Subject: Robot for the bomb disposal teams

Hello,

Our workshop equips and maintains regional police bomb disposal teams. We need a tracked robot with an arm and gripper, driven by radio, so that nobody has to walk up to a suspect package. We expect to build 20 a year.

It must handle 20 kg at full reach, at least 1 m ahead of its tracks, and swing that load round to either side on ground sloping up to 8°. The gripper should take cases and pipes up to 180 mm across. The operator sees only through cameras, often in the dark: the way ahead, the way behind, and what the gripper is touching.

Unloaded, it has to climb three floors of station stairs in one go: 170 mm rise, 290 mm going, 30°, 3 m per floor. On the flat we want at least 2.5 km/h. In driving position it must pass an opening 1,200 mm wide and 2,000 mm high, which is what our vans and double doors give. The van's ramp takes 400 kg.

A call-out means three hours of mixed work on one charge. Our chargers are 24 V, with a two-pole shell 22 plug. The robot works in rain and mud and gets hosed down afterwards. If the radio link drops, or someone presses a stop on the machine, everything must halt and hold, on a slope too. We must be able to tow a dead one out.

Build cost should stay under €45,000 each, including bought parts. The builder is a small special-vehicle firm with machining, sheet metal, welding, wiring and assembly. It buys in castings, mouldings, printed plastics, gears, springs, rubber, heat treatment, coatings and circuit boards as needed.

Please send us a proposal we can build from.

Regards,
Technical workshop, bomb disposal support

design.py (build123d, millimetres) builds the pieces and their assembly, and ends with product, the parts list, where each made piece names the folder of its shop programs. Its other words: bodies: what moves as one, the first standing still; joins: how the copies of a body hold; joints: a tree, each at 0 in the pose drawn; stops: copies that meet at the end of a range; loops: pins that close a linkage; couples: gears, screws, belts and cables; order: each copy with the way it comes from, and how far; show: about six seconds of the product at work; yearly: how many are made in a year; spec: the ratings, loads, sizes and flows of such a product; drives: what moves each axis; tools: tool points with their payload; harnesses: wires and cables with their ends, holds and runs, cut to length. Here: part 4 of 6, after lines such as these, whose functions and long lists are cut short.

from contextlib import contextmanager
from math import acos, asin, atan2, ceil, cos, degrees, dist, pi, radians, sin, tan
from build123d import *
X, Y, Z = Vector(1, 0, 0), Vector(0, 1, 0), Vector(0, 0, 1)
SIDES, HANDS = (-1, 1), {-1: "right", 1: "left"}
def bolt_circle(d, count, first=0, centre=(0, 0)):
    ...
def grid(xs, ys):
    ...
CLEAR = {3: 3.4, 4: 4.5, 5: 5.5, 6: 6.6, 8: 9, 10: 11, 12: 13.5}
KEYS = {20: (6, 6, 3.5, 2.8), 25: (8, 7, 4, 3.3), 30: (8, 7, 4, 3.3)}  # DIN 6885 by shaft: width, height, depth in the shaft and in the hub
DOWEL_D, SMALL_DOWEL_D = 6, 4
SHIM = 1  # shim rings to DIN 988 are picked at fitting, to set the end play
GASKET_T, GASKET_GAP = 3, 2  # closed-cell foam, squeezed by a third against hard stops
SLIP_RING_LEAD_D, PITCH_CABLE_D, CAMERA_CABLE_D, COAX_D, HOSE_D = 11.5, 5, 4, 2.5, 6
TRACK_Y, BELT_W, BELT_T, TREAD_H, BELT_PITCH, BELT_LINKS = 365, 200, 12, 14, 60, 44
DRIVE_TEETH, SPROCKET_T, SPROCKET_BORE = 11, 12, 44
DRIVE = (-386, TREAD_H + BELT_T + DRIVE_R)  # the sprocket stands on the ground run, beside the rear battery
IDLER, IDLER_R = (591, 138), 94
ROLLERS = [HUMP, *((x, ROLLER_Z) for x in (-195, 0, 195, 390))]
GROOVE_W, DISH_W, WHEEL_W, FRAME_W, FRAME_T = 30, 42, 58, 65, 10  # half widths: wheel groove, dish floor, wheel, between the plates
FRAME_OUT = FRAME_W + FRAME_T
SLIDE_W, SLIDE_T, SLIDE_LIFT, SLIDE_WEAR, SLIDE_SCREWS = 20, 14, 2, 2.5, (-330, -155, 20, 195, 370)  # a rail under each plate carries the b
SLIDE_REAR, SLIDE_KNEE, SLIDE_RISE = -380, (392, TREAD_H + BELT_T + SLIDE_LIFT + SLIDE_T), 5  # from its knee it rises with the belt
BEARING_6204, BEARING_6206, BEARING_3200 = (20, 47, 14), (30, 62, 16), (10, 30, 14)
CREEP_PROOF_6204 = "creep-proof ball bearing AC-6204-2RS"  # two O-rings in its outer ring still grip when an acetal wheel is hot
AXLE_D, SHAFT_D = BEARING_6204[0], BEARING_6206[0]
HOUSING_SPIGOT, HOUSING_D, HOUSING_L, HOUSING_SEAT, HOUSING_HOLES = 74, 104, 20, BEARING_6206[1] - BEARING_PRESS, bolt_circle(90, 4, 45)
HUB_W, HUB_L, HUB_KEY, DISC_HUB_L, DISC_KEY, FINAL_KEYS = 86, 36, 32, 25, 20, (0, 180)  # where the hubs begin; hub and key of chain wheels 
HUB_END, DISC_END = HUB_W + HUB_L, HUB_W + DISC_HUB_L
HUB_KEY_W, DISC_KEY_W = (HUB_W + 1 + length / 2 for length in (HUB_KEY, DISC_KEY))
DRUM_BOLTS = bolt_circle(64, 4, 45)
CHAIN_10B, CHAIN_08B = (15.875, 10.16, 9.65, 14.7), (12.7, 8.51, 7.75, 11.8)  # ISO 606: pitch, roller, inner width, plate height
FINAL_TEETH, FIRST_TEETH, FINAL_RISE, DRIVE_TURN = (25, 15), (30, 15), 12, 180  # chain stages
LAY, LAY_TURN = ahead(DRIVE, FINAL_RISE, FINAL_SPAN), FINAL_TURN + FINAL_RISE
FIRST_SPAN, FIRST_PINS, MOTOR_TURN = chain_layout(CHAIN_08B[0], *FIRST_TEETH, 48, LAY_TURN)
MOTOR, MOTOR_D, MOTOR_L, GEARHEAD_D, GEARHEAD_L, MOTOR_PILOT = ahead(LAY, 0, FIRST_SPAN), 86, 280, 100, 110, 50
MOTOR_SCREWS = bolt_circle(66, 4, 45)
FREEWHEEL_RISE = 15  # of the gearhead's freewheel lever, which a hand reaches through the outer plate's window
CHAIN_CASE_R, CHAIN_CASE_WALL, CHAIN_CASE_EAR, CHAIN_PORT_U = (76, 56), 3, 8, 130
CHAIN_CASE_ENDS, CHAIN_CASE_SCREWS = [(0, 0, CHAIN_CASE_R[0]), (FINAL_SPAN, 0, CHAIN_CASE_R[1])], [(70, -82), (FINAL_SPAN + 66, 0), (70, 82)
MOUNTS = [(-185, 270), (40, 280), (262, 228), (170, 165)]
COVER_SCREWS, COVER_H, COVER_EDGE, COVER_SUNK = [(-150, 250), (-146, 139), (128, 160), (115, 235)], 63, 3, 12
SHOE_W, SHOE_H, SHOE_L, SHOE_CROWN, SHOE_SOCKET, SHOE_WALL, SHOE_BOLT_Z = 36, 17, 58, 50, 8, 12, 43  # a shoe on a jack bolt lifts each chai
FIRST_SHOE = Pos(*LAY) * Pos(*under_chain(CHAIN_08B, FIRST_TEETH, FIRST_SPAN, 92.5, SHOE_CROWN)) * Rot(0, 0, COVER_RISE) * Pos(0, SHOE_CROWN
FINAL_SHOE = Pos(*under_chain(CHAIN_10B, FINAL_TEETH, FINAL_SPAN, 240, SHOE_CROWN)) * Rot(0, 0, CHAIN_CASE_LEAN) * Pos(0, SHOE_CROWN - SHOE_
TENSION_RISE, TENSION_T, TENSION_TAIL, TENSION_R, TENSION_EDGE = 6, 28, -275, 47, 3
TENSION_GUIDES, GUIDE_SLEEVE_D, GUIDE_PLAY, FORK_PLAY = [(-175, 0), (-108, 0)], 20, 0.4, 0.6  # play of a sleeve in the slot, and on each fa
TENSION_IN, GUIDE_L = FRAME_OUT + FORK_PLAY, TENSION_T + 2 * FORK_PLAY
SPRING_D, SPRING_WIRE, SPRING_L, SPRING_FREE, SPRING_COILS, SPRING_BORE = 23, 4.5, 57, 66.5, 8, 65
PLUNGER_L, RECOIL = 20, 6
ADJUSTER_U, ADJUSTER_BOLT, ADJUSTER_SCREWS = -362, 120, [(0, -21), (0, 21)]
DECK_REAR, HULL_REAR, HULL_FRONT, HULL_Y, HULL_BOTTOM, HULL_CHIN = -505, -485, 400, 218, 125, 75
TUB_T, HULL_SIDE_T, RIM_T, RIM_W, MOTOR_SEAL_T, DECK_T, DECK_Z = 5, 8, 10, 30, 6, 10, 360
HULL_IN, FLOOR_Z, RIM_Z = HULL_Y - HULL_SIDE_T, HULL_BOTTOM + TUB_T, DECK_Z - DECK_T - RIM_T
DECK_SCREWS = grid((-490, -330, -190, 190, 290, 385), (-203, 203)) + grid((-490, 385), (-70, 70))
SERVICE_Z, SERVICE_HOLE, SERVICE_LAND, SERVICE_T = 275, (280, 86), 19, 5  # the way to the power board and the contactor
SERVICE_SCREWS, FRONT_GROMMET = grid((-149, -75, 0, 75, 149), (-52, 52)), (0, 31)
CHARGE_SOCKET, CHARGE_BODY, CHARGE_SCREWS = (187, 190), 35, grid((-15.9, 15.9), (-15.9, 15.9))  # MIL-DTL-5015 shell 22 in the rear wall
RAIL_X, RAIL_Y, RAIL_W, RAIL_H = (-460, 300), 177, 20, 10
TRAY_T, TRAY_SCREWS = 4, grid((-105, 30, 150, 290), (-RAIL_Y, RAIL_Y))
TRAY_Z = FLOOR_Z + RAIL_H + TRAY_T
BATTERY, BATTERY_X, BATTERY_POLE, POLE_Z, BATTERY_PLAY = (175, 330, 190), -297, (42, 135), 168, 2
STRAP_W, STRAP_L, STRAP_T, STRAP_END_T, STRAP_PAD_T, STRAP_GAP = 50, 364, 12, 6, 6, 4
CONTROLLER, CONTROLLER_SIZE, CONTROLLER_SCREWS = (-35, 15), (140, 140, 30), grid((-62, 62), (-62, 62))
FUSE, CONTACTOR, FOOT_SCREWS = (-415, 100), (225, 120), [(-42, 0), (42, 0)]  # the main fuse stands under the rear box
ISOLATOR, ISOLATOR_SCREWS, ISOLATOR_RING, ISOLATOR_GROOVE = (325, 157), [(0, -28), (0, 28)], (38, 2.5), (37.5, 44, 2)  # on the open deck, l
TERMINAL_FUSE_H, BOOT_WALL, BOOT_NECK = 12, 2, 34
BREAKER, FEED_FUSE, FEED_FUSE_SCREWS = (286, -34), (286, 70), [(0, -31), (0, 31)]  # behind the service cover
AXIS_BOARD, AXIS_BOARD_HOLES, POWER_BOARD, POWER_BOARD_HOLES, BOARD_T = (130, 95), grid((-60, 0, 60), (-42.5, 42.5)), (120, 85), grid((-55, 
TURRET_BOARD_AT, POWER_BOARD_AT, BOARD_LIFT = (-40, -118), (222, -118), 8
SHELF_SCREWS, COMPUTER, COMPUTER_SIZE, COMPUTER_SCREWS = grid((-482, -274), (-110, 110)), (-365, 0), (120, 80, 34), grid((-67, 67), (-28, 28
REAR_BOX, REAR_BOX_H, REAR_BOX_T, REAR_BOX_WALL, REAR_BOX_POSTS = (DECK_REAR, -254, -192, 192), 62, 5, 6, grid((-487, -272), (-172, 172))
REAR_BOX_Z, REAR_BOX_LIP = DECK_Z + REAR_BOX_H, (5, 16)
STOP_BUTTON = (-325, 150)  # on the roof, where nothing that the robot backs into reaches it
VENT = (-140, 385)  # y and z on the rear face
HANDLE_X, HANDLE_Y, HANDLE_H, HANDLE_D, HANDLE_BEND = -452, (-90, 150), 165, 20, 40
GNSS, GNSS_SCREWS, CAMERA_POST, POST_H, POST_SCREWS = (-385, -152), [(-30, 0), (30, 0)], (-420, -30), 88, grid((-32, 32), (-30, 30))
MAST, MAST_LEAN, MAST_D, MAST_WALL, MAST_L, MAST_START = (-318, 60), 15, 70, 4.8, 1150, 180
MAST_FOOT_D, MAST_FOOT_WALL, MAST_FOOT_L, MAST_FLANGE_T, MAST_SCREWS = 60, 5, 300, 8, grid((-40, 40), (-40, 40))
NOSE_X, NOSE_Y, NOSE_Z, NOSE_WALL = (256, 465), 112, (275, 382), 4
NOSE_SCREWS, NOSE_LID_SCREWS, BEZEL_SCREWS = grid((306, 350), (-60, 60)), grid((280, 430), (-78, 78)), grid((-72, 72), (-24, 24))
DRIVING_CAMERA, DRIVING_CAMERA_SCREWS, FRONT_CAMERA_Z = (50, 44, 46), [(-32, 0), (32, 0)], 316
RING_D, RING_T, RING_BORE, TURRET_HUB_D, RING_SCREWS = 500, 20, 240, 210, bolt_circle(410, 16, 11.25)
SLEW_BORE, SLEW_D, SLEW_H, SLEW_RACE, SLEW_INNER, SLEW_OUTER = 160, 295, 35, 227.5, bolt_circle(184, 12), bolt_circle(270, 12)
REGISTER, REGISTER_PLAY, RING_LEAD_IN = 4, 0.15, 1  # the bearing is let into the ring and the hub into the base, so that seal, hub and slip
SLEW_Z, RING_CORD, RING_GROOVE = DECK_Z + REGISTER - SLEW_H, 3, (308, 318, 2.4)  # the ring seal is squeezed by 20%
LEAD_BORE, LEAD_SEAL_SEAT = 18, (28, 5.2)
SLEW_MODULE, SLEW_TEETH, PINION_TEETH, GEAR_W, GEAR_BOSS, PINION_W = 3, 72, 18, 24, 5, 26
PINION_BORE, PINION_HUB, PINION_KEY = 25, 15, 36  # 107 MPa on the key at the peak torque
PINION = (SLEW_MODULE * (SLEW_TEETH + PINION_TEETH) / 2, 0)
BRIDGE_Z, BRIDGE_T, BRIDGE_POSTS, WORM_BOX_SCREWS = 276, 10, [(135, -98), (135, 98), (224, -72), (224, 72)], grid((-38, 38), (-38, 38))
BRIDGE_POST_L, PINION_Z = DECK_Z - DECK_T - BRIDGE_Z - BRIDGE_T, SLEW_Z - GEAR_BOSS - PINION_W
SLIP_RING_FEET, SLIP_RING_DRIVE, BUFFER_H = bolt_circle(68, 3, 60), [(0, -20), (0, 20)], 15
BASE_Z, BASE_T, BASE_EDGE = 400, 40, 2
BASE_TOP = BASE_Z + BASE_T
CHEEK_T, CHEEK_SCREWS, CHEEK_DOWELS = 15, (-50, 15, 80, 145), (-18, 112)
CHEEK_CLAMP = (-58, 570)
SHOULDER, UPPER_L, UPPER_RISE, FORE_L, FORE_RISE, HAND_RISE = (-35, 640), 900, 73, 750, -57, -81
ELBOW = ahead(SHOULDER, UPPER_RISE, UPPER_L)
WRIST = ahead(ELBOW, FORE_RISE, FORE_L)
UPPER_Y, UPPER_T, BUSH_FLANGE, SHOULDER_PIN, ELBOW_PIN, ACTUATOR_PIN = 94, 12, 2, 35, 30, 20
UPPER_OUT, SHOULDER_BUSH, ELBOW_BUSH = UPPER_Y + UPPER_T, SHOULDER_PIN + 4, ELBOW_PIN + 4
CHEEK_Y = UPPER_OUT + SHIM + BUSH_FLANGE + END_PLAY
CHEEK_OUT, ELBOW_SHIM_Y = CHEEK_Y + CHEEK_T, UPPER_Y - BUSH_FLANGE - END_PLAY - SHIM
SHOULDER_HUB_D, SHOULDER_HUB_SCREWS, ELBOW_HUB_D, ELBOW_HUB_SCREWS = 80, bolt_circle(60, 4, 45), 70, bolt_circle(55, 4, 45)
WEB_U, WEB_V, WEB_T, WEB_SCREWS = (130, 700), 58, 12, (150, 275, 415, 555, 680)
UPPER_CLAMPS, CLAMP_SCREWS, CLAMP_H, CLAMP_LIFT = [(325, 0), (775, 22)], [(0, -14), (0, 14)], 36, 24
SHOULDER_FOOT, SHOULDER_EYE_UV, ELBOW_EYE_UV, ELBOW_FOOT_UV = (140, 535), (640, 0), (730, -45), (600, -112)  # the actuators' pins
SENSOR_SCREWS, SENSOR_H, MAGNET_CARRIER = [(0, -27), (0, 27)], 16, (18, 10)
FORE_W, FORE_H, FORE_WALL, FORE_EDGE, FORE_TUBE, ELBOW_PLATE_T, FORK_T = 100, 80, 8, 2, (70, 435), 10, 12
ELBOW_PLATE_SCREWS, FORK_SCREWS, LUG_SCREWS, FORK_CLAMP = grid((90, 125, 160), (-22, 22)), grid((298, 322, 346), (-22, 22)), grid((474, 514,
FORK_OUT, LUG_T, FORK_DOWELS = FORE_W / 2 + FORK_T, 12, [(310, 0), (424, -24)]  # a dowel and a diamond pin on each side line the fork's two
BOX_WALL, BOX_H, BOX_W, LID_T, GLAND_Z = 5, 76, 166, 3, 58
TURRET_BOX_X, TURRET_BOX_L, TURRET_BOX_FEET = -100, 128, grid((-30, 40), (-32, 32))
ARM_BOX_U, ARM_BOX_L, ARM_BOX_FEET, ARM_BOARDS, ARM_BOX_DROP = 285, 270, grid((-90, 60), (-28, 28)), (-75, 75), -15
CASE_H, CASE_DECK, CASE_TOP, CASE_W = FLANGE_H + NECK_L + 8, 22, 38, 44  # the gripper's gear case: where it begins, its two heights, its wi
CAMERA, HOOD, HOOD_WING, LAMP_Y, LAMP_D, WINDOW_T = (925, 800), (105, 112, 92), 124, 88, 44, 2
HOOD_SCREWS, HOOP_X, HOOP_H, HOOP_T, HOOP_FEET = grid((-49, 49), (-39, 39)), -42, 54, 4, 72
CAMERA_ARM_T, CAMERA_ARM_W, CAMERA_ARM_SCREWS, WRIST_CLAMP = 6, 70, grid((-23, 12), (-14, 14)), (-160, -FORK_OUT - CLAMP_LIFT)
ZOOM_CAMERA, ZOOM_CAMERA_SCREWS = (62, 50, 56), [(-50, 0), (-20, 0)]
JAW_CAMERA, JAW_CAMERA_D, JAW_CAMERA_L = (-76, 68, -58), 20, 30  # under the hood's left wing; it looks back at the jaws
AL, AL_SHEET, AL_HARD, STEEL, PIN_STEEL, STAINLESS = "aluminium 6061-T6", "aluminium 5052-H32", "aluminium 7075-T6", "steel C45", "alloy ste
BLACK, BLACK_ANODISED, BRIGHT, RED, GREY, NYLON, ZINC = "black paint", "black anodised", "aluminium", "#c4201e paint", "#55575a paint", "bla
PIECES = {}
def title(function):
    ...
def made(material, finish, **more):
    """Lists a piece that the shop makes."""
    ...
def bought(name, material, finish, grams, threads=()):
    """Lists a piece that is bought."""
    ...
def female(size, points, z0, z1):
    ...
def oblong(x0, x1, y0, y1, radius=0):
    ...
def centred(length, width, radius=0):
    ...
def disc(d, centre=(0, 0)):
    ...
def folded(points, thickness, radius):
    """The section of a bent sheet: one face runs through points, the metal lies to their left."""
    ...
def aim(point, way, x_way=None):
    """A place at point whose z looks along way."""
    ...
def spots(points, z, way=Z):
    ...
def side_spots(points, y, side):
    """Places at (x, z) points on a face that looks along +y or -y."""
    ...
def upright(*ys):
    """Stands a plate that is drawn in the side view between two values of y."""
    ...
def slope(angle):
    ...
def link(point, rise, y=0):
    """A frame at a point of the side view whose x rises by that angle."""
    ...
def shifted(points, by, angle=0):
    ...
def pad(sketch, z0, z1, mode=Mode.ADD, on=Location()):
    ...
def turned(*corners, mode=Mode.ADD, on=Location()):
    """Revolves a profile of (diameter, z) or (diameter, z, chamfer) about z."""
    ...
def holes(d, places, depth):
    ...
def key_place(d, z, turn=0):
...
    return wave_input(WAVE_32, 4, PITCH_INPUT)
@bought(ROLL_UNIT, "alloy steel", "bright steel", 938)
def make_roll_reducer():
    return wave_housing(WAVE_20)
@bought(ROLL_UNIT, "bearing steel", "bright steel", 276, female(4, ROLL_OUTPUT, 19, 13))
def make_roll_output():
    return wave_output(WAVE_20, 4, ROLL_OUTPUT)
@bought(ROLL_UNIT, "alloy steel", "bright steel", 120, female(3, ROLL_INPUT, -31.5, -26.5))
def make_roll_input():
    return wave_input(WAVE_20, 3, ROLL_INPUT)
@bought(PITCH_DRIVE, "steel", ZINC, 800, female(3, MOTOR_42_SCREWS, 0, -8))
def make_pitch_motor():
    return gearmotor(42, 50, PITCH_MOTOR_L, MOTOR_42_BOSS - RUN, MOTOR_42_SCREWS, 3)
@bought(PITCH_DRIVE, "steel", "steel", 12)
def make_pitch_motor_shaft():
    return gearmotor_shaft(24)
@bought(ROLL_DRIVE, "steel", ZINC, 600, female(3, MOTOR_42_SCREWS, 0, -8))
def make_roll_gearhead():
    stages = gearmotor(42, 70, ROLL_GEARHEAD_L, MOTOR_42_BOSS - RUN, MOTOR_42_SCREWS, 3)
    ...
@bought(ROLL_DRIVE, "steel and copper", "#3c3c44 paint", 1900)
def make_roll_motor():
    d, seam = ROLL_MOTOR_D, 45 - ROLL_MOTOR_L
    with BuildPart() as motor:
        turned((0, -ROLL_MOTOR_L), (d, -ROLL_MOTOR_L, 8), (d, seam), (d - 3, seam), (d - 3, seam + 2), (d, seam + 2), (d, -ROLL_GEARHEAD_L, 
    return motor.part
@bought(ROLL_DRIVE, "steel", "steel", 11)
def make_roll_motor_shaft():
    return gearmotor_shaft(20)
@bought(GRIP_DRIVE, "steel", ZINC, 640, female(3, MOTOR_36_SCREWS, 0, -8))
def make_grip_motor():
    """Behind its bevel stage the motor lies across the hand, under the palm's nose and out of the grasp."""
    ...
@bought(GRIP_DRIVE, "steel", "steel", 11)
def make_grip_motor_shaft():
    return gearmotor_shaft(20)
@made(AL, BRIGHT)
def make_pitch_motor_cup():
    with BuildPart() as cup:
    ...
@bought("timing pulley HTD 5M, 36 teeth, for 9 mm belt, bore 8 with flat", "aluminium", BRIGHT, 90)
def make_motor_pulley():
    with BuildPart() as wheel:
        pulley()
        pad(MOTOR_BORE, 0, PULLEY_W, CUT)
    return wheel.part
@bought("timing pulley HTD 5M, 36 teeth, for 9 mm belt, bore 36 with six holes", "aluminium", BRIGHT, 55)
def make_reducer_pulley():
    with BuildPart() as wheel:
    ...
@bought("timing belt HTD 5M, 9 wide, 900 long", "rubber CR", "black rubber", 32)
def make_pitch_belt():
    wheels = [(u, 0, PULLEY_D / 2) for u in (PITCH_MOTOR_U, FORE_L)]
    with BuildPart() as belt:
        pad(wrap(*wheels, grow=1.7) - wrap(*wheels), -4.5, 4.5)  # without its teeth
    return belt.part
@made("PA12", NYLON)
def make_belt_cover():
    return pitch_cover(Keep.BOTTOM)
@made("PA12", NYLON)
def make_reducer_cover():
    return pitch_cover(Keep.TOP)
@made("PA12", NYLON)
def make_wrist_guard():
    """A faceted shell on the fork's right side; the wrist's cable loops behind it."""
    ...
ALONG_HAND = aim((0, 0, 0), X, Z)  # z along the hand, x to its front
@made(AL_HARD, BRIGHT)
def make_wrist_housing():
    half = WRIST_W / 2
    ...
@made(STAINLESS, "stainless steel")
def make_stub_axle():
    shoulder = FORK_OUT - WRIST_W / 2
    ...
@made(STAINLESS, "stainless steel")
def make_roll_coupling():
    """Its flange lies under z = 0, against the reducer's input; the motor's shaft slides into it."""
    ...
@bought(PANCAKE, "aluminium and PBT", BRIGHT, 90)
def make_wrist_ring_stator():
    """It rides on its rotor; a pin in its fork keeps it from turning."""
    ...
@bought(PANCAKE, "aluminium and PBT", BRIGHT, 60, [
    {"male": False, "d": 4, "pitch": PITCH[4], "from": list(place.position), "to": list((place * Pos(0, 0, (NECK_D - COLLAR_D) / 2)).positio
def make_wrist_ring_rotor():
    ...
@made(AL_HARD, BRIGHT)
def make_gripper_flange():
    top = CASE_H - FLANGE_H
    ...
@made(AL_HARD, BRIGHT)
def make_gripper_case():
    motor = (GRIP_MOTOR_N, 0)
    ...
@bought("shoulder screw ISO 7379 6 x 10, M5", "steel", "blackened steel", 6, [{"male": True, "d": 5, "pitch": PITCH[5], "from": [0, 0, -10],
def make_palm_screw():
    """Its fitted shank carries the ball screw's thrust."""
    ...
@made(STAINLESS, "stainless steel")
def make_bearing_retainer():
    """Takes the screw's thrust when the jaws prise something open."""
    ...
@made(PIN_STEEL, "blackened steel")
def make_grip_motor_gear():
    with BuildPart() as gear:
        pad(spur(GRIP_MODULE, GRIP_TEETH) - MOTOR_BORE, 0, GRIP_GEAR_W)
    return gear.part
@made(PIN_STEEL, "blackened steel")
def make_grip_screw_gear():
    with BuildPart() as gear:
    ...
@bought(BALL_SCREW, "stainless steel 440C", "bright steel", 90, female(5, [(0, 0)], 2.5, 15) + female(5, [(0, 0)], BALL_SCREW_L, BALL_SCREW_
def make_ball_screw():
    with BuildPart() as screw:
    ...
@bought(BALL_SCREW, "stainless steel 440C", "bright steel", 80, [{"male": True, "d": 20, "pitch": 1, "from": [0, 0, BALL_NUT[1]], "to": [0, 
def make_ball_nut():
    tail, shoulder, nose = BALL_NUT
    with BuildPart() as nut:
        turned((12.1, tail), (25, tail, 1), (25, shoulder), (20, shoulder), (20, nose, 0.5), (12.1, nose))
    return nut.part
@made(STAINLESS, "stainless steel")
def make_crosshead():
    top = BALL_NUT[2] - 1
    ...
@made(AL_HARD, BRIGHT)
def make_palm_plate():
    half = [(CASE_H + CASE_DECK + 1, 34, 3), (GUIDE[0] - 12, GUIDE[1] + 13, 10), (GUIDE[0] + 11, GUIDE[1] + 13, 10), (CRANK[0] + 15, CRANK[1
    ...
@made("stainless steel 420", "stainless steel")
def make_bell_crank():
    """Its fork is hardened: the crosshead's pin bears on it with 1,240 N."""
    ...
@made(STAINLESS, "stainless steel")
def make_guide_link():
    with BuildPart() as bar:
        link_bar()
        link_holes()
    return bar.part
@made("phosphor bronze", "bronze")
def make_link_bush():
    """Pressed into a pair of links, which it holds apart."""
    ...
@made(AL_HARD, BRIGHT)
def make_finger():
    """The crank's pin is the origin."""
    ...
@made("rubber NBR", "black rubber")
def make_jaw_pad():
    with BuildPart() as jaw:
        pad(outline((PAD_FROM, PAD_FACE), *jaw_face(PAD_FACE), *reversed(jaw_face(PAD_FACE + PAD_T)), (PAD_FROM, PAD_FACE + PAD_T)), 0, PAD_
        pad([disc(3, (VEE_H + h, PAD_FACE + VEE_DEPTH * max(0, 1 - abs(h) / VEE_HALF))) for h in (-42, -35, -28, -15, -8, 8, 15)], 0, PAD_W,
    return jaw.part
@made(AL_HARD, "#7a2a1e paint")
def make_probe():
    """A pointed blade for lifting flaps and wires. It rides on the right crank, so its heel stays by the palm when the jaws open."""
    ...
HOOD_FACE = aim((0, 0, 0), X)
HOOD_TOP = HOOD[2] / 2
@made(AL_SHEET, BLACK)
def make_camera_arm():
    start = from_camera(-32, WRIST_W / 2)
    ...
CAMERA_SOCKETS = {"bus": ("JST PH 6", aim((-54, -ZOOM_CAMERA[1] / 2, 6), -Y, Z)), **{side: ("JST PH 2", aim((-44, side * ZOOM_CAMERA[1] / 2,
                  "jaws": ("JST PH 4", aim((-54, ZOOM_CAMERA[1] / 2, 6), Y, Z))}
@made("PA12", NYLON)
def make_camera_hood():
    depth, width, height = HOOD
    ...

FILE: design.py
@made(AL_SHEET, BLACK)
def make_camera_guard():
    half = [(HOOP_FEET + 12, 0), (54, 0), (36, HOOP_H - HOOP_T)]
    with BuildPart() as hoop:
        pad(folded([*((-y, z) for y, z in half), *reversed(half)], HOOP_T, 5), -15, 15, on=Plane.YZ.location)
        holes(CLEAR[4], spots([(0, side * HOOP_FEET) for side in SIDES], HOOP_T), HOOP_T)
    return hoop.part


@made(AL_SHEET, BRIGHT)
def make_camera_bezel():
    with BuildPart() as bezel:
        pad(centred(*HOOD[1:], 5) - centred(HOOD[1] - 24, HOOD[2] - 24, 4), 0, LID_T)
        holes(CLEAR[3], spots(HOOD_SCREWS, LID_T), LID_T)
    return bezel.part


@made("acrylic", "#15171a plastic")  # smoked
def make_camera_window():
    with BuildPart() as window:
        pad(centred(HOOD[1] - 19.6, HOOD[2] - 19.6, 4), -WINDOW_T, 0)
    return window.part


@bought("zoom camera block 18 x, 24 V 5 W, CAN control, two lamp outputs, switched input for a second camera", "aluminium and glass", BLACK, 260, female(4, ZOOM_CAMERA_SCREWS, 12 - HOOD_TOP, 19 - HOOD_TOP))
def make_zoom_camera():
    length, width, height = ZOOM_CAMERA
    with BuildPart() as camera:
        pad(oblong(-10 - length, -10, -width / 2, width / 2, 2), 12 - HOOD_TOP, 12 - HOOD_TOP + height)
        turned((0, -10), (40, -10), (40, -4), (34, -4), (30, -7), (0, -6), on=HOOD_FACE)
        holes(4, spots(ZOOM_CAMERA_SCREWS, 12 - HOOD_TOP, -Z), 7)
        sockets(CAMERA_SOCKETS)
    return camera.part


@bought("bullet camera 12 V 1.5 W with ring lamp, 70 degrees, 20 x 30, IP67, with its leads", "aluminium and glass", BLACK, 25)
def make_jaw_camera():
    with BuildPart() as camera:
        turned((0, -JAW_CAMERA_L), (JAW_CAMERA_D, -JAW_CAMERA_L, 0.5), (JAW_CAMERA_D, 0, 0.5), (17, 0), (17, -2), (8, -2), (7, -1), (0, -0.5))
    return camera.part


@bought("infrared LED lamp 24 V 3 W, 44 mm, with its leads", "aluminium and PC", "#26262c plastic", 45)
def make_camera_lamp():
    with BuildPart() as lamp:
        turned((0, 0), (LAMP_D, 0), (LAMP_D, 24, 1), (LAMP_D - 5, 24), (LAMP_D - 5, 20), (0, 20))
        pad([disc(8, p) for p in [(0, 0), *bolt_circle(24, 6)]], 20, 23)
    return lamp.part


# ================================================================ Fitting: where each copy goes, on which body, and in what order
PLACES, BODIES, ORDER, JOINS, JOINTS, STOPS, COUPLES, LOOPS, DRIVES = {}, {"hull": []}, [], [], [], [], [], [], []
TIE_MOUNTS, GROMMETS = {}, {}  # by harness
FLAKE = "dark grey zinc flake steel"


def numbers(vector):
    return [round(v, 4) for v in vector]


def z_of(place):
    return Plane(place).z_dir

def standard(label, name, finish=FLAKE, **more):
    PIECES[label] = {"bought": name, "finish": finish, **more}
    return label


def cap(size, length):
    return standard(f"Cap screw M{size}x{length}", f"ISO4762 M{size}x{length}")


def button(size, length):
    return standard(f"Button screw M{size}x{length}", f"ISO7380 M{size}x{length}")


def sunk(size, length):
    return standard(f"Countersunk screw M{size}x{length}", f"ISO10642 M{size}x{length}")


def tapping(size, length):
    return standard(f"Tapping screw {size}x{length}", f"TAPPING {size}x{length}", "stainless steel")


def bolt(size, length):
    return standard(f"Hexagon bolt M{size}x{length}", f"ISO4017 M{size}x{length}")


def nut(size):
    return standard(f"Nut M{size}", f"ISO4032 M{size}")


def washer(kind, bore, d, thickness):
    return standard(f"Washer {bore}x{d}x{thickness}", kind if kind.startswith("ISO") else f"{kind} {bore} x {d} x {thickness}", material="steel")


def dowel(d, length):
    return standard(f"Dowel {d}x{length}", f"ISO2338 {d}x{length}", "stainless steel")


def diamond_pin(d, shank, head):
    return standard(f"Diamond pin {d}x{shank + head}", f"diamond locating pin, shank {d} m6 x {shank}, relieved head {d} f7 x {head}", "stainless steel", material="stainless steel 420")


def key(shaft, length):
    return standard(f"Key {shaft}x{length}", "parallel key DIN 6885 A {} x {} x {}".format(*KEYS[shaft][:2], length), "steel", material="steel")


def circlip(shaft):
    return standard(f"Circlip {shaft}", f"external circlip DIN 471 {shaft} x 1.2", "blackened steel", material="spring steel", flexible=True)


def gland(cable):
    return standard(f"Gland {cable}", f"cable gland M16 x 1.5, seal {cable}", NYLON, material="PA6", grams=6, threads=[{"male": True, "d": 16, "pitch": 1.5, "from": [0, 0, 0], "to": [0, 0, -10]}])


def grommet(cable):
    return standard(f"Grommet {cable}", f"sealing grommet for a 16 mm hole in a 5 mm wall, cable {cable}", "black rubber", material="rubber EPDM", grams=2)


def clamp(cable):
    return standard(f"Cable clamp {cable}", f"cable clamp block {cable} mm", NYLON, material="PP", grams=28)


def join(how, copy, *others):
    JOINS.extend([copy, other, how] for other in others)


def joint(name, on, moves, at, axis, span=None, kind="hinge"):
    JOINTS.append({"name": name, "type": kind, "on": on, "moves": moves, "at": numbers(at), "axis": numbers(axis), **({"range": span} if span else {})})


def spinner(name, on, place, axis=None):
    """An endless hinge that has the name of its body."""
    joint(name, on, name, place.position, axis or z_of(place))


def couple(follows, drive, between, **how):
    COUPLES.append({"follows": follows, "drive": drive, "between": between, **how})


def driven(name, by, rated, peak, speed):
    DRIVES.append({"joint": name, "by": by, "rated": rated, "peak": peak, "speed": speed, "brake": True})


class Bench:
    """Fits copies to one body. Places and ways are given in the bench's frame."""

    def __init__(self, body, frame, steps):
        self.body, self.frame, self.steps = body, frame, steps

    def at(self, place=Location(), body=None):
        return Bench(body or self.body, self.frame * place, self.steps)

    def way(self, way):
        return numbers((self.frame * Pos(way)).position - self.frame.position)

    def copy(self, piece, place, body=None):
        label = piece if isinstance(piece, str) else title(piece)
        PLACES.setdefault(label, []).append(self.frame * place)
        name = f"{label}-{len(PLACES[label])}"
        BODIES.setdefault(body or self.body, []).append(name)
        return name

    def step(self, names, way, travel):
        if isinstance(way, str):
            self.steps.append({"put": names, "in_place": way})
        elif isinstance(way, list):
            self.steps.append({"put": names, "path": [self.way(move) for move in way]})
        else:
            self.steps.append({"put": names, **({"from": self.way(way), "travel": travel} if self.steps else {})})

    def put_all(self, piece, places, way=None, travel=300):
        """Copies that come in together, along their own z unless a way is given."""
        names = [self.copy(piece, place) for place in places]
        self.step(names, z_of(places[0]) if way is None else way, travel)
        return names

    def put(self, piece, place=Location(), way=None, travel=300):
        return self.put_all(piece, [place], way, travel)[0]

    def unit(self, parts, place=Location(), way=None, travel=300):
        """The parts of one bought unit: (piece, body) or (piece, body, place within the unit)."""
        names = [self.copy(piece, place * (within[0] if within else Location()), body) for piece, body, *within in parts]
        self.step(names, z_of(place) if way is None else way, travel)
        return names

    def bearing(self, name, sizes, place, inner, outer, way=None):
        label = "x".join(map(str, sizes))
        return self.unit([(standard(f"Inner ring {label}", name, "steel"), inner), (standard(f"Outer ring {label}", name, "steel"), outer)], place, way)

    def locating_pins(self, seat, places, shank, head):
        """A dowel, and a diamond pin whose lands lie across the line between the two."""
        first, second = places
        across = aim(second.position, z_of(second), second.position - first.position)
        join("press", self.put(dowel(DOWEL_D, shank + head), first), seat)
        join("press", self.put(diamond_pin(DOWEL_D, shank, head), across), seat)

    def cable_clamp(self, cable, place):
        name = self.put(clamp(cable), place)
        thin = self.body == "wrist"  # on the camera's arm, washers keep the screws from standing out
        if thin:
            self.at(place).put_all(THICK_WASHER_5, spots(CLAMP_SCREWS, CLAMP_H))
        self.at(place).put_all(cap(5, 45), spots(CLAMP_SCREWS, CLAMP_H + 2 * thin))
        return name

    def gasket(self, piece, on, z=0, way=Z):
        """Self-adhesive; it is drawn at its free thickness."""
        join("glue", self.put(piece, up(z), way), on)

    def tie_mounts(self, harness, on, places):
        TIE_MOUNTS[harness] = self.put_all(make_tie_mount, places, travel=40)
        join("glue", on, *TIE_MOUNTS[harness])

    @contextmanager
    def aside(self, name, way, travel=400):
        """What is fitted inside is built on the bench first, and then comes in as one."""
        bench = Bench(self.body, self.frame, [])
        yield bench
        ORDER.append({"group": name, "steps": bench.steps})
        self.step(["@" + name], way, travel)


def up(z):
    return Pos(0, 0, z)


THICK_WASHER_5 = washer("thick washer DIN 7349", 5.3, 15, 2)
OVER = Rot(180, 0, 0)
BOTH_ENDS = (Location(), OVER)
UPPER_FRAME, FORE_FRAME, HAND_FRAME, CAMERA_FRAME = link(SHOULDER, UPPER_RISE), link(ELBOW, FORE_RISE), link(WRIST, HAND_RISE), link(CAMERA, 0)
TURRET_BOX_FRAME, ARM_BOX_FRAME = Pos(TURRET_BOX_X, 0, BASE_TOP), FORE_FRAME * Pos(ARM_BOX_U, 0, FORE_H / 2)
MAST_FRAME = Pos(*MAST, REAR_BOX_Z + MAST_FLANGE_T) * Rot(0, -MAST_LEAN, 0)
CASE_TURN = Rot(0, 0, 180)  # the grip motor lies on the back of the hand
CASE_FRAME = HAND_FRAME * ALONG_HAND * up(CASE_H) * CASE_TURN
TRUNK_CLAMPS = [aim((CHEEK_CLAMP[0], -CHEEK_OUT, CHEEK_CLAMP[1]), -Y, Z), *(UPPER_FRAME * p for p in side_spots(UPPER_CLAMPS, -UPPER_OUT, -1))]
WRIST_CLAMPS = [FORE_FRAME * side_spots([FORK_CLAMP], -FORK_OUT, -1)[0], CAMERA_FRAME * aim((*WRIST_CLAMP, HOOD_TOP), -Z)]
ISOLATOR_PLACE = Pos(*ISOLATOR, DECK_Z - DECK_T) * Rot(0, 0, -90)
robot = Bench("hull", Location(), ORDER)


def fit_hull():
    """TIG welded."""
    tub = robot.put(make_hull_tub)
    join("weld", tub, *robot.put_all(make_floor_rail, [Pos(0, side * RAIL_Y, FLOOR_Z) for side in SIDES]))
    walls = [robot.put(make_hull_side, upright(side * HULL_IN, side * HULL_Y), Y * side) for side in SIDES]
    join("weld", tub, *walls)
    join("weld", robot.put(make_hull_rim, up(RIM_Z)), tub, *walls)
    for side, wall in zip(SIDES, walls):
        join("glue", robot.put(make_motor_seal, side_spots([MOTOR], side * HULL_Y, side)[0]), wall)
    robot.put(make_power_tray, up(TRAY_Z - TRAY_T))
    robot.put_all(button(6, 12), spots(TRAY_SCREWS, TRAY_Z))
    robot.put(make_charging_socket, CHARGE_FACE)
    robot.at(CHARGE_FACE).put_all(cap(3, 8), spots(CHARGE_SCREWS, 3))
    robot.put_all(make_gas_outlet, GAS_OUTLET_PLACES)
    robot.put_all(make_gland_nut, [place * up(-TUB_T) * OVER for place in GAS_OUTLET_PLACES], [X * 60, Y * 40, Z * 200])
    s = robot.at(SERVICE_FACE)
    s.gasket(make_service_gasket, tub)
    s.put(make_service_cover)
    s.put_all(sunk(5, 10), spots(SERVICE_SCREWS, SERVICE_T))
    GROMMETS["Front camera"] = s.put(grommet(CAMERA_CABLE_D), Pos(*FRONT_GROMMET, SERVICE_T))
    for harness, z, xs in (("Control", 295, (130, 0, -130)), ("Front camera", 320, (260, 130, 0, -130))):
        robot.tie_mounts(harness, walls[0], side_spots(grid(xs, [z]), -HULL_IN, 1))
    for harness, z, xs in (("Fuse lead", 308, (-260, -70, 120)), ("Charge minus", 173, (-370, -240, -110))):
        robot.tie_mounts(harness, walls[1], side_spots(grid(xs, [z]), HULL_IN, -1))


def fit_wheel(bench, name, wheel, axle, face, way):
    """A roller or idler on its two bearings, whose outer faces lie at face."""
    with bench.aside(name, way) as b:
        shell = b.at(body=name).put(wheel)
        for end in BOTH_ENDS:
            if end is OVER:
                b.put(axle, way=-Z)
            join("press", b.bearing(CREEP_PROOF_6204, BEARING_6204, end * up(face - BEARING_6204[2]), "hull", name)[1], shell)
        for end in BOTH_ENDS:
            b.put(*((make_idler_spacer, end) if wheel is make_idler else (washer("spacer ring", AXLE_D, 26, FRAME_W - WHEEL_W), end * up(face))))
    spinner(name, "hull", bench.frame, Y)
    return shell


def fit_track(side):
    hand = HANDS[side]
    track, lay, motor = (f"{hand} {part}" for part in ("track", "layshaft", "traction shaft"))
    across = lambda point, turn=0: aim((point[0], side * TRACK_Y, point[1]), Y * side, slope(turn))  # z is w
    between = lambda *ws: upright(*(side * (TRACK_Y + w) for w in ws))
    face = lambda points, w: side_spots(points, side * (TRACK_Y + w), side if w > 0 else -side)
    out, tension, wheels = Y * side, Pos(*IDLER) * Rot(0, 0, TENSION_RISE), {}
    end_washer = washer("large washer", 11, 34, 3)

    def fit_housings(b, end):
        for point, body in ((DRIVE, track), (LAY, lay)):
            seat = b.at(across(point) * end * up(FRAME_W))
            with seat.aside(f"{body} {'inner' if end is OVER else 'outer'} bearing", Z) as h:
                housing = h.put(make_bearing_housing)
                join("press", h.bearing("ball bearing 6206-2RS", BEARING_6206, Location(), body, "hull", -Z)[1], housing)
            seat.put_all(washer("ISO7089 M6", 6.4, 12, 1.6), spots(HOUSING_HOLES, HOUSING_L))
            seat.put_all(cap(6, 20), spots(HOUSING_HOLES, HOUSING_L + 1.6))

    def fit_axle_screws(b, way):
        b.put_all(washer("thick washer DIN 7349", 10.5, 25, 4), face(ROLLERS, way * FRAME_OUT))
        b.put_all(button(10, 25), face(ROLLERS, way * (FRAME_OUT + 4)))

    def fit_tensioner(b, way):
        far, guide_end = way * (TENSION_IN + TENSION_T), way * (FRAME_OUT + GUIDE_L)
        arm = b.at(between(way * TENSION_IN, far) * tension)
        on_line = lambda u: aim((u, 0, TENSION_T / 2), -X)
        guides, floor = shifted(TENSION_GUIDES, IDLER, TENSION_RISE), TENSION_TAIL + SPRING_BORE
        arm.put(make_tensioner_arm, way=-Z * side * way)
        b.put_all(make_guide_sleeve, face(guides, way * FRAME_OUT))
        b.put_all(end_washer, face(guides, guide_end) + face([IDLER], far))
        b.put_all(button(10, 45), face(guides, guide_end + 3 * way))
        b.put_all(button(10, 20), face([IDLER], far + 3 * way))
        arm.put(make_tensioner_spring, on_line(floor), [-X * (SPRING_BORE + 5), -Z * side * way * 80])
        arm.put(make_tensioner_plunger, on_line(floor - SPRING_L), [-X * 15, -Z * side * way * 80])
        with arm.aside(f"{hand} {'outer' if way > 0 else 'inner'} adjuster", -Z * side * way) as a:
            a.put(make_adjuster_block, Pos(ADJUSTER_U, 0, -FORK_PLAY))
            a.put(nut(12), on_line(ADJUSTER_U - 12))
            a.put(bolt(12, ADJUSTER_BOLT), on_line(floor - SPRING_L - PLUNGER_L - ADJUSTER_BOLT))
        b.put_all(cap(8, 40), face(shifted(shifted(ADJUSTER_SCREWS, (ADJUSTER_U, 0)), IDLER, TENSION_RISE), guide_end))

    def fit_cover(b, cover, shoe, length, way):
        """A chain's cover with its shoe; it comes along the bench's z, or against it."""
        with b.aside(title(cover).lower(), Z * way) as c:
            c.put(cover)
            s = c.at(shoe * Rot(0, 90 - 90 * way, 0))
            s.put(make_chain_shoe, way=-Z)
            with s.aside(f"{title(cover).lower()} bolt", -Y) as j:
                j.put(bolt(10, length), aim((0, SHOE_SOCKET - length, SHOE_BOLT_Z), -Y))
                j.put(nut(10), aim((0, -SHOE_WALL, SHOE_BOLT_Z), -Y), Y)

    def fit_hub(b, piece, keys=(0,)):
        """The keys carry the torque; the end screw goes in with thread lock."""
        b.put(make_hub_spacer)
        for turn in keys:
            place = key_place(SHAFT_D, HUB_KEY_W, turn)
            b.put(key(SHAFT_D, HUB_KEY), place, [z_of(place) * 6, Z * 80])
        wheel = b.put(piece, up(HUB_W))
        b.put(washer("large washer", 11, 40, 3), up(HUB_END))
        b.put(button(10, 20), up(HUB_END + 3))
        return wheel

    robot.put_all(make_track_mount, face(MOUNTS, (HULL_Y - TRACK_Y - FRAME_OUT) / 2), out)
    robot.put_all(cap(12, 30), side_spots(MOUNTS, side * HULL_IN, -side), [-out * 100, Z * 250])
    with robot.aside(f"{hand} track unit", out) as b:
        drive_axis, lay_axis, motor_axis = across(DRIVE, DRIVE_TURN), across(LAY, LAY_TURN), across(MOTOR, MOTOR_TURN)
        b.put(make_inner_track_plate, between(-FRAME_W, -FRAME_OUT))
        fit_housings(b, OVER)
        with b.at(drive_axis, track).aside(f"{hand} sprocket", Z) as s:
            s.put(make_sprocket_shaft)
            s.put(key(SHAFT_D, 70), key_place(SHAFT_D, 0))
            s.put(make_track_sprocket, up(-SPROCKET_T / 2))
            drum = [s.put(make_sprocket_drum, end) for end in BOTH_ENDS][0]
            s.put_all(cap(8, 95), spots(DRUM_BOLTS, DISH_W))
            s.put_all(nut(8), spots(DRUM_BOLTS, -DISH_W, -Z))
            for end in BOTH_ENDS:
                s.put(make_drum_spacer, end)
        for k, point in enumerate(ROLLERS):
            name = f"{hand} roller {k}" if k else f"{hand} hump wheel"
            wheels[name] = fit_wheel(b.at(across(point)), name, make_road_roller, make_roller_axle, WHEEL_W, Z)
        fit_axle_screws(b, -1)
        b.at(lay_axis, lay).put(make_layshaft)
        with b.aside(f"{hand} outer plate", out) as p:
            p.put(make_outer_track_plate, between(FRAME_W, FRAME_OUT))
            housing = across(MOTOR, FREEWHEEL_RISE) * up(FRAME_W)
            gearhead, _, shaft = p.unit([(make_traction_gearhead, "hull", housing), (make_traction_motor, "hull", housing), (make_traction_shaft, motor, motor_axis * up(FRAME_W))], way=-out)
            p.put_all(cap(8, 25), face(shifted(MOTOR_SCREWS, MOTOR, FREEWHEEL_RISE), FRAME_OUT))
        fit_axle_screws(b, 1)
        fit_housings(b, BOTH_ENDS[0])
        final_wheel = fit_hub(b.at(drive_axis * OVER, track), make_final_chain_wheel, FINAL_KEYS)
        small_wheel = fit_hub(b.at(lay_axis * OVER, lay), make_small_lay_wheel)
        large_wheel = fit_hub(b.at(lay_axis, lay), make_large_lay_wheel)
        m = b.at(motor_axis, motor)
        m.put(key(20, HUB_KEY), key_place(20, HUB_KEY_W), [X * 6, Z * 80])
        motor_wheel = m.put(make_motor_chain_wheel, up(HUB_W))
        m.put(washer("large washer", 6.6, 26, 2), up(HUB_END))
        m.put(button(6, 16), up(HUB_END + 2))
        final_chain = b.put(make_final_chain, between(0.45 * CHAIN_10B[2] - HUB_END) * Pos(*DRIVE) * Rot(0, 0, FINAL_RISE), "opened")
        first_chain = b.put(make_first_chain, between(HUB_END - 0.45 * CHAIN_08B[2]) * Pos(*LAY), "opened")
        fit_cover(b.at(between(FRAME_OUT)), make_left_drive_cover if side > 0 else make_right_drive_cover, FIRST_SHOE, 55, -side)
        b.put_all(cap(5, 60), face(COVER_SCREWS, FRAME_OUT + COVER_H - COVER_SUNK))
        c = b.at(between(-FRAME_OUT) * Pos(*DRIVE) * Rot(0, 0, FINAL_RISE))
        fit_cover(c, make_left_chain_case if side > 0 else make_right_chain_case, FINAL_SHOE, 70, side)
        c.put_all(cap(5, 16), spots(CHAIN_CASE_SCREWS, side * CHAIN_CASE_EAR, Z * side))
        c.put(make_port_plug, up((side - 1) * SHOE_BOLT_Z) * CHAIN_PORT, travel=40)
        for w in (way * (FRAME_W + FRAME_T / 2) for way in SIDES):
            rail = b.at(between(w))
            rail.put(make_slide_rail, way=-Y)
            rail.put_all(sunk(5, 20), side_spots(grid(SLIDE_SCREWS, [0]), SLIDE_KNEE[1] - SLIDE_T + SLIDE_WEAR, -1))
        wheels[f"{hand} idler"] = fit_wheel(b.at(across(IDLER)), f"{hand} idler", make_idler, make_idler_axle, DISH_W, X)
        for way in SIDES:
            fit_tensioner(b, way)
        belt = b.put(make_track_belt, between(0), "wound")  # it is endless, and is rolled on from the side with the idler run right back
        d = b.at(drive_axis, track)
        d.put(make_hub_spacer)
        d.put(key(SHAFT_D, DISC_KEY), key_place(SHAFT_D, DISC_KEY_W), [X * 6, Z * 80])
        d.put(make_hub_disc)
        d.put(make_hub_cap, up(DISC_END))
        d.put(cap(10, 25), up(DISC_END + 8))
    robot.put_all(cap(12, 30), [p * OVER for p in face(MOUNTS, -FRAME_W)])  # undone from outside, they let the unit out for a change of its final chain
    spinner(track, "hull", drive_axis, Y)
    spinner(lay, "hull", lay_axis, Y)
    spinner(motor, "hull", motor_axis, Y)
    couple(lay, track, [small_wheel, final_wheel], belt=final_chain)
    couple(motor, lay, [motor_wheel, large_wheel], belt=first_chain)
    for name, wheel in wheels.items():
        couple(name, track, [wheel, drum], belt=belt)
    driven(track, [gearhead, shaft], 80, 140, 480)  # the peak is 42 N m through chains of 3.33 to 1; 40 to 1 in all: 80 rpm at 660 mm a turn is 3.2 km/h; a slope of 40 degrees asks for 132 N m with the payload, and stairs of 33 degrees 96, and 30 more on the rails


def fit_board(bench, piece, screws):
    bench.put_all(washer("spacer sleeve", 3.2, 6, BOARD_LIFT), spots(screws, 0))
    bench.put(piece, up(BOARD_LIFT))
    bench.put_all(cap(3, 14), spots(screws, BOARD_LIFT + BOARD_T))


BATTERY_PLACES = [Pos(BATTERY_X + side * BATTERY[0] / 2, 0, FLOOR_Z) * Rot(0, 0, 90 + 90 * side) for side in SIDES]
MINUS_OUTS, PLUS_OUTS = [(1, -0.3, 0), (1, 0, 0)], [(-1, 0, 0), (-1, -0.3, 0)]  # the way that the lead leaves each battery's pole


def fit_power():
    for k, side in enumerate(SIDES, 1):
        robot.at(aim((BATTERY_X, side * (RAIL_Y - RAIL_W / 2), FLOOR_Z), -Y * side, X * side)).gasket(make_battery_buffer, f"Floor rail-{k}", way=[Z * 30, Y * 250])
    robot.at(aim((BATTERY_X + BATTERY[0] + BATTERY_PLAY, 0, FLOOR_Z), -X, -Y)).gasket(make_battery_buffer, "Power tray-1", way=[Z * 30, Y * 250])
    robot.put(make_battery, BATTERY_PLACES[0])
    robot.put(make_battery, BATTERY_PLACES[1])
    robot.put_all(make_terminal_fuse, [place * BATTERY_STUDS[1] for place in BATTERY_PLACES])
    for piece, point, screws in ((make_traction_controller, CONTROLLER, CONTROLLER_SCREWS), (make_contactor, CONTACTOR, FOOT_SCREWS), (make_arm_breaker, BREAKER, FEED_FUSE_SCREWS), (make_feed_fuse, FEED_FUSE, FEED_FUSE_SCREWS)):
        b = robot.at(Pos(*point, TRAY_Z))
        b.put(piece)
        b.put_all(cap(4, 8), spots(screws, 4))
    fit_board(robot.at(Pos(*POWER_BOARD_AT, TRAY_Z)), make_power_board, POWER_BOARD_HOLES)
    fit_board(robot.at(Pos(*TURRET_BOARD_AT, TRAY_Z)), make_axis_board, AXIS_BOARD_HOLES)
    for k, (place, minus_out, plus_out) in enumerate(zip(BATTERY_PLACES, MINUS_OUTS, PLUS_OUTS), 1):
        minus, plus = (place * stud for stud in BATTERY_STUDS)
        join("press", robot.put(make_minus_boot, aim(minus.position, Z, minus_out)), f"Battery-{k}")
        join("press", robot.put(make_plus_boot, aim(plus.position, Z, plus_out) * up(TERMINAL_FUSE_H)), f"Terminal fuse-{k}")
    posts = [(BATTERY_X, side * RAIL_Y) for side in SIDES]
    robot.put_all(make_strap_post, spots(posts, FLOOR_Z + RAIL_H))
    b = robot.at(up(FLOOR_Z + BATTERY[2] + STRAP_GAP))
    cushion = b.put(make_strap_pad, Pos(BATTERY_X, 0, -(STRAP_GAP + STRAP_PAD_T) / 2))
    join("glue", cushion, b.put(make_battery_strap, Pos(BATTERY_X, 0)))
    b.put_all(washer("ISO7089 M8", 8.4, 16, 1.6), spots(posts, STRAP_END_T))
    b.put_all(cap(8, 200), spots(posts, STRAP_END_T + 1.6))


def fit_deck():
    robot.gasket(make_deck_gasket, "Hull rim-1", RIM_Z + RIM_T)
    with robot.aside("deck", Z) as b:
        b.put(make_deck, up(DECK_Z - DECK_T))
        with b.at(ISOLATOR_PLACE).aside("isolator", -Z) as s:
            s.put(make_isolator)
            s.put(make_isolator_seal, up(-ISOLATOR_GROOVE[2] / 2))
        b.at(ISOLATOR_PLACE).put_all(button(5, 20), spots(ISOLATOR_SCREWS, DECK_T))
        b.put(make_ring_seal, up(DECK_Z + RING_GROOVE[2] / 2))
        b.put(make_turret_ring, up(DECK_Z))
        b.put_all(button(8, 30), spots(RING_SCREWS, DECK_Z + RING_T))
        b.unit([(make_slewing_outer_ring, "hull"), (make_slewing_inner_ring, "turret")], up(SLEW_Z), -Z)
        b.put_all(cap(10, 40), spots(SLEW_OUTER, SLEW_Z + 10.8, -Z))
        gear = b.at(body="turret").put(make_turret_gear, up(SLEW_Z - GEAR_BOSS - GEAR_W), -Z)
        b.at(body="turret").put_all(button(10, 45), spots(SLEW_INNER[::2], SLEW_Z - GEAR_BOSS - GEAR_W, -Z))
        b.put_all(make_bridge_post, spots(BRIDGE_POSTS, DECK_Z - DECK_T, -Z))
        with b.aside("turret drive", -Z) as d:
            d.put(make_turret_bridge, up(BRIDGE_Z))
            mesh = Rot(0, 0, 180 / PINION_TEETH)
            motor = d.unit([(make_turret_motor, "hull"), (make_turret_motor_shaft, "turret pinion", mesh)], Pos(*PINION, BRIDGE_Z), -Z)
            d.tie_mounts("Slip ring feed", motor[0], side_spots([(PINION[0] - 25, BRIDGE_Z - 60)], -50, -1))
            d.put_all(button(8, 25), spots(shifted(WORM_BOX_SCREWS, PINION), BRIDGE_Z + BRIDGE_T))
            p = d.at(Pos(*PINION, PINION_Z) * mesh, "turret pinion")
            p.put(key(PINION_BORE, PINION_KEY), key_place(PINION_BORE, (PINION_W - PINION_HUB) / 2), [X * 6, Z * 80])
            pinion = p.put(make_turret_pinion)
            join("snap", p.put(circlip(PINION_BORE), up(PINION_W)), motor[1])
            with d.at(up(BRIDGE_Z + BRIDGE_T)).aside("slip ring", Z) as s:
                s.unit([(make_slip_ring_stator, "hull"), (make_slip_ring_rotor, "turret")], up(BUFFER_H))
                for place in spots(SLIP_RING_FEET, 0):
                    s.unit([(part, "hull") for part in (make_buffer_foot, make_buffer_rubber, make_buffer_stud)], place, -Z)
            d.put_all(washer("ISO7089 M4", 4.3, 9, 0.8), spots(SLIP_RING_FEET, BRIDGE_Z, -Z))
            d.put_all(cap(4, 14), spots(SLIP_RING_FEET, BRIDGE_Z - 0.8, -Z))
        b.put_all(washer("ISO7089 M8", 8.4, 16, 1.6), spots(BRIDGE_POSTS, BRIDGE_Z, -Z))
        b.put_all(cap(8, 85), spots(BRIDGE_POSTS, BRIDGE_Z - 1.6, -Z))  # the play in their holes sets the backlash
    robot.put_all(sunk(8, 20), spots(DECK_SCREWS, DECK_Z))
    joint("turret", "hull", "turret", (0, 0, DECK_Z), Z, [-205, 205])  # the arm passes the mast only when raised; folded, the absolute encoder keeps it between -165 and 145
    spinner("turret pinion", "hull", p.frame)
    couple("turret pinion", "turret", [pinion, gear], ratio=-SLEW_TEETH / PINION_TEETH)
    driven("turret", motor, 300, 450, 9.6)

def fit_covers():
    robot.put(make_computer_shelf, up(DECK_Z))
    robot.put_all(button(4, 12), spots(SHELF_SCREWS, DECK_Z + TRAY_T))
    for piece, point, screws in ((make_main_fuse, FUSE, FOOT_SCREWS), (make_computer, COMPUTER, COMPUTER_SCREWS)):
        robot.put(piece, Pos(*point, DECK_Z + TRAY_T))
        robot.put_all(cap(4, 8), spots(shifted(screws, point), DECK_Z + TRAY_T + 4))
    robot.gasket(make_rear_box_gasket, "Deck-1", DECK_Z)
    robot.put_all(make_rear_box_post, spots(REAR_BOX_POSTS, DECK_Z))
    roof = REAR_BOX_Z - REAR_BOX_T
    with robot.aside("rear box", Z) as b:
        b.put(make_rear_box, up(DECK_Z))
        b.put(make_stop_button, Pos(*STOP_BUTTON, REAR_BOX_Z))
        b.put(make_stop_button_nut, Pos(*STOP_BUTTON, roof) * OVER)
        b.put(make_vent, aim((REAR_BOX[0], *VENT), -X))
        b.put(make_gland_nut, aim((REAR_BOX[0] + REAR_BOX_WALL, *VENT), X), [X * 15, -Z * 80])
        for harness, point, cable in (("Rear camera", CAMERA_POST, CAMERA_CABLE_D), ("Radio aerial", MAST, COAX_D)):
            GROMMETS[harness] = b.put(grommet(cable), Pos(*point, REAR_BOX_Z))
        b.put(make_position_aerial, Pos(*GNSS, REAR_BOX_Z))
        b.put_all(cap(4, 10), spots(shifted(GNSS_SCREWS, GNSS), roof, -Z))
        with b.at(Pos(*CAMERA_POST, REAR_BOX_Z)).aside("rear camera", Z) as c:
            c.put(make_camera_post)
            c.put(make_driving_camera, REAR_CAMERA * up(6))
            c.at(REAR_CAMERA).put_all(cap(4, 12), spots(DRIVING_CAMERA_SCREWS, -6, -Z))
        b.put_all(tapping(4.2, 16), spots(shifted(POST_SCREWS, CAMERA_POST), roof, -Z))
        b.put(make_handle, Pos(HANDLE_X, HANDLE_Y[0], REAR_BOX_Z))  # the rear camera reaches through it
        b.put_all(button(8, 20), spots([(HANDLE_X, y) for y in HANDLE_Y], roof, -Z))
        with b.aside("mast", Z) as m:
            flange = m.put(make_mast_flange, Pos(*MAST, REAR_BOX_Z))
            m = m.at(MAST_FRAME)
            join("weld", m.put(make_mast_foot), flange)
            with m.at(up(MAST_FOOT_L)).aside("aerial", Z) as a:
                a.put(make_aerial_seat)
                a.put(make_radio_aerial, up(6))
                a.put(nut(12), OVER)
            tube = m.put(make_mast_tube, travel=MAST_L + 100)
            for side in SIDES:
                m.put_all(button(5, 12), side_spots(MAST_LOCKS, side * MAST_D / 2, side))
            join("glue", m.put(make_mast_cap, up(MAST_START + MAST_L)), tube)
        b.put_all(button(6, 20), spots(shifted(MAST_SCREWS, MAST), roof, -Z))
        for side in SIDES:
            b.put_all(nut(6), spots(shifted([p for p in MAST_SCREWS if p[1] * side > 0], MAST), REAR_BOX_Z + MAST_FLANGE_T), travel=MAST_L + 300)
    robot.put_all(cap(6, 70), spots(REAR_BOX_POSTS, REAR_BOX_Z))
    robot.put(make_nose, way=X, travel=500)
    robot.put_all(washer("large washer", 6.6, 26, 2), spots(NOSE_SCREWS, DECK_Z + NOSE_WALL))
    robot.put_all(button(6, 16), spots(NOSE_SCREWS, DECK_Z + NOSE_WALL + 2))
    with robot.at(NOSE_FACE).aside("front camera", Z) as b:
        b.put(make_nose_bezel)
        b.put(make_driving_camera, way=-Z)
        b.put_all(button(4, 8), spots(DRIVING_CAMERA_SCREWS, LID_T))
    robot.at(NOSE_FACE).put_all(tapping(4.2, 13), spots(BEZEL_SCREWS, LID_T))
    robot.put(make_nose_lid, up(NOSE_Z[1]))
    robot.put_all(tapping(4.2, 13), spots(NOSE_LID_SCREWS, NOSE_Z[1] + LID_T))


def fit_drive_box(b, box, boards, feet, glands):
    """Gives the copy of each gland."""
    with b.aside(title(box).lower(), Z) as a:
        a.put(box)
        names = {use: a.put(gland(cable), place) for use, (place, cable) in glands.items()}
        for place, _ in glands.values():
            a.put(make_gland_nut, place * up(-BOX_WALL) * OVER, [z_of(place) * -12, Z * 100])
    b.put_all(button(5, 12), spots(feet, BOX_WALL))
    for x in boards:
        b.put(make_axis_board, board_place(x))
        b.at(board_place(x)).put_all(tapping(2.9, 9.5), spots(AXIS_BOARD_HOLES, BOARD_T))
    return names


def fit_lid(b, box, gasket, lid, length, way):
    b.gasket(gasket, box, BOX_H, way)
    b.put(lid, up(BOX_H + GASKET_GAP), way)
    b.put_all(tapping(4.2, 13), spots(lid_screws(length), BOX_H + GASKET_GAP + LID_T))


def fit_turret():
    t = robot.at(body="turret")
    join("press", robot.put(make_turret_seal, up(DECK_Z + REGISTER)), "Turret ring-1")
    t.put(make_turret_hub, up(DECK_Z + REGISTER))  # with flange sealant on both faces
    with t.aside("turret head", Z) as b:
        base = b.put(make_turret_base, up(BASE_Z))
        for side in SIDES:
            b.locating_pins(base, spots([p for p in cheek_feet(CHEEK_DOWELS) if side * p[1] > 0], BASE_TOP - 12), 12, 12)
        for side, piece in zip(SIDES, (make_right_cheek, make_left_cheek)):
            with b.aside(f"{HANDS[side]} cheek", Z) as c:
                plate = c.put(piece, upright(side * CHEEK_Y, side * CHEEK_OUT))
                join("press", c.put(make_shoulder_bush, side_spots([SHOULDER], side * CHEEK_Y, side)[0], -Y * side), plate)
                join("press", c.put(make_cheek_bush, side_spots([SHOULDER_FOOT], side * CHEEK_Y, side)[0]), plate)
        b.tie_mounts("Shoulder angle", plate, [aim((-55, CHEEK_OUT, 540), Y, slope(55))])
        b.put_all(cap(8, 50), spots(cheek_feet(CHEEK_SCREWS), BASE_Z + 10, -Z))
    t.put_all(cap(10, 80), spots(SLEW_INNER, BASE_TOP - 11))
    t.put_all(cap(4, 25), spots(SLIP_RING_DRIVE, BASE_TOP - 18))
    t.put(make_lead_seal, up(BASE_TOP - LEAD_SEAL_SEAT[1]))
    return fit_drive_box(t.at(TURRET_BOX_FRAME), make_turret_box, [0], TURRET_BOX_FEET, TURRET_GLANDS)


def fit_pivot(b, pin, half, hub_d, screw, sensor_body, sensor_place):
    """The pin goes in from the right; z of the bench is the joint's axis."""
    shaft = b.put(pin, way=-Z)
    b.put(cap(8, screw), aim((hub_d / 2 - 5, 0, 0), X))
    carrier = b.put(make_magnet_carrier, up(half))
    join("glue", carrier, shaft, b.put(make_sensor_magnet, up(half - 3)))
    s = robot.at(sensor_place, sensor_body)
    s.put(make_angle_sensor)
    s.put_all(cap(4, 16), spots(SENSOR_SCREWS, 6))


SHOULDER_SENSOR, ELBOW_SENSOR = aim((SHOULDER[0], CHEEK_OUT, SHOULDER[1]), Y, -Z), UPPER_FRAME * aim((UPPER_L, UPPER_OUT, 0), Y, slope(45))


def fit_upper_arm():
    arm, hub = robot.at(UPPER_FRAME, "upper arm"), aim((0, 0, 0), Y, -Z)
    with arm.aside("upper arm", X, 600) as b:
        for side, piece in zip(SIDES, (make_right_upper_arm_plate, make_left_upper_arm_plate)):
            with b.aside(f"{HANDS[side]} upper arm plate", Y * side) as p:
                plate = p.put(piece, upright(side * UPPER_Y, side * UPPER_OUT))
                join("press", p.put(make_elbow_bush, side_spots([(UPPER_L, 0)], side * UPPER_Y, side)[0], -Y * side), plate)
                join("press", plate, *p.put_all(make_plate_bush, side_spots([SHOULDER_EYE_UV, ELBOW_EYE_UV], side * UPPER_Y, side)))
            if side < 0:
                b.put(make_shoulder_hub, hub)
                b.put(make_upper_arm_web, up(WEB_V - WEB_T), Y)
            b.put_all(sunk(8, 30), side_spots(SHOULDER_HUB_SCREWS, side * UPPER_OUT, side))
            b.put_all(sunk(6, 25), side_spots([(u, WEB_V - WEB_T / 2) for u in WEB_SCREWS], side * UPPER_OUT, side))
    arm.put_all(washer("shim ring", SHOULDER_PIN, 45, SHIM), [hub * end * up(UPPER_OUT) for end in BOTH_ENDS], Z)
    fit_pivot(arm.at(hub), make_shoulder_pin, CHEEK_OUT, SHOULDER_HUB_D, 30, "turret", SHOULDER_SENSOR)
    joint("shoulder", "turret", "upper arm", UPPER_FRAME.position, -Y, [-70, 40])


def fit_forearm():
    arm, hub = robot.at(FORE_FRAME, "forearm"), aim((0, 0, 0), Y, -X)
    with arm.aside("forearm", Z) as b:
        join("glue", b.put(make_forearm_tube), b.put(make_forearm_cap, aim((FORE_TUBE[0], 0, 0), -X)))
        for side in SIDES:
            far = side * (FORE_W / 2 + ELBOW_PLATE_T)
            b.put(make_elbow_plate, upright(side * FORE_W / 2, far), Y * side)
            b.put_all(cap(6, 18), side_spots(ELBOW_PLATE_SCREWS, far, side))
            if side < 0:
                b.put(make_elbow_hub, hub)
            b.put_all(cap(6, 25), side_spots(ELBOW_HUB_SCREWS, far, side))
        for end in BOTH_ENDS:
            b.put(make_elbow_spacer, hub * end)
            b.put(washer("shim ring", ELBOW_PIN, 42, SHIM), hub * end * up(ELBOW_SHIM_Y))
    fit_pivot(arm.at(hub), make_elbow_pin, UPPER_OUT, ELBOW_HUB_D, 25, "upper arm", ELBOW_SENSOR)
    joint("elbow", "upper arm", "forearm", FORE_FRAME.position, -Y, [-5, 105])
    box = robot.at(ARM_BOX_FRAME, "forearm")
    glands = fit_drive_box(box, make_forearm_box, ARM_BOARDS, ARM_BOX_FEET, ARM_GLANDS)
    GROMMETS["Pitch motor"] = box.put(grommet(PITCH_CABLE_D), Pos(ARM_BOX_DROP, 0, BOX_WALL))
    for side in SIDES:
        box.tie_mounts(f"{HANDS[side]} elbow".capitalize(), "Forearm box-1", side_spots([(-52, 56)], side * (BOX_W / 2 - BOX_WALL), -side))
    return glands
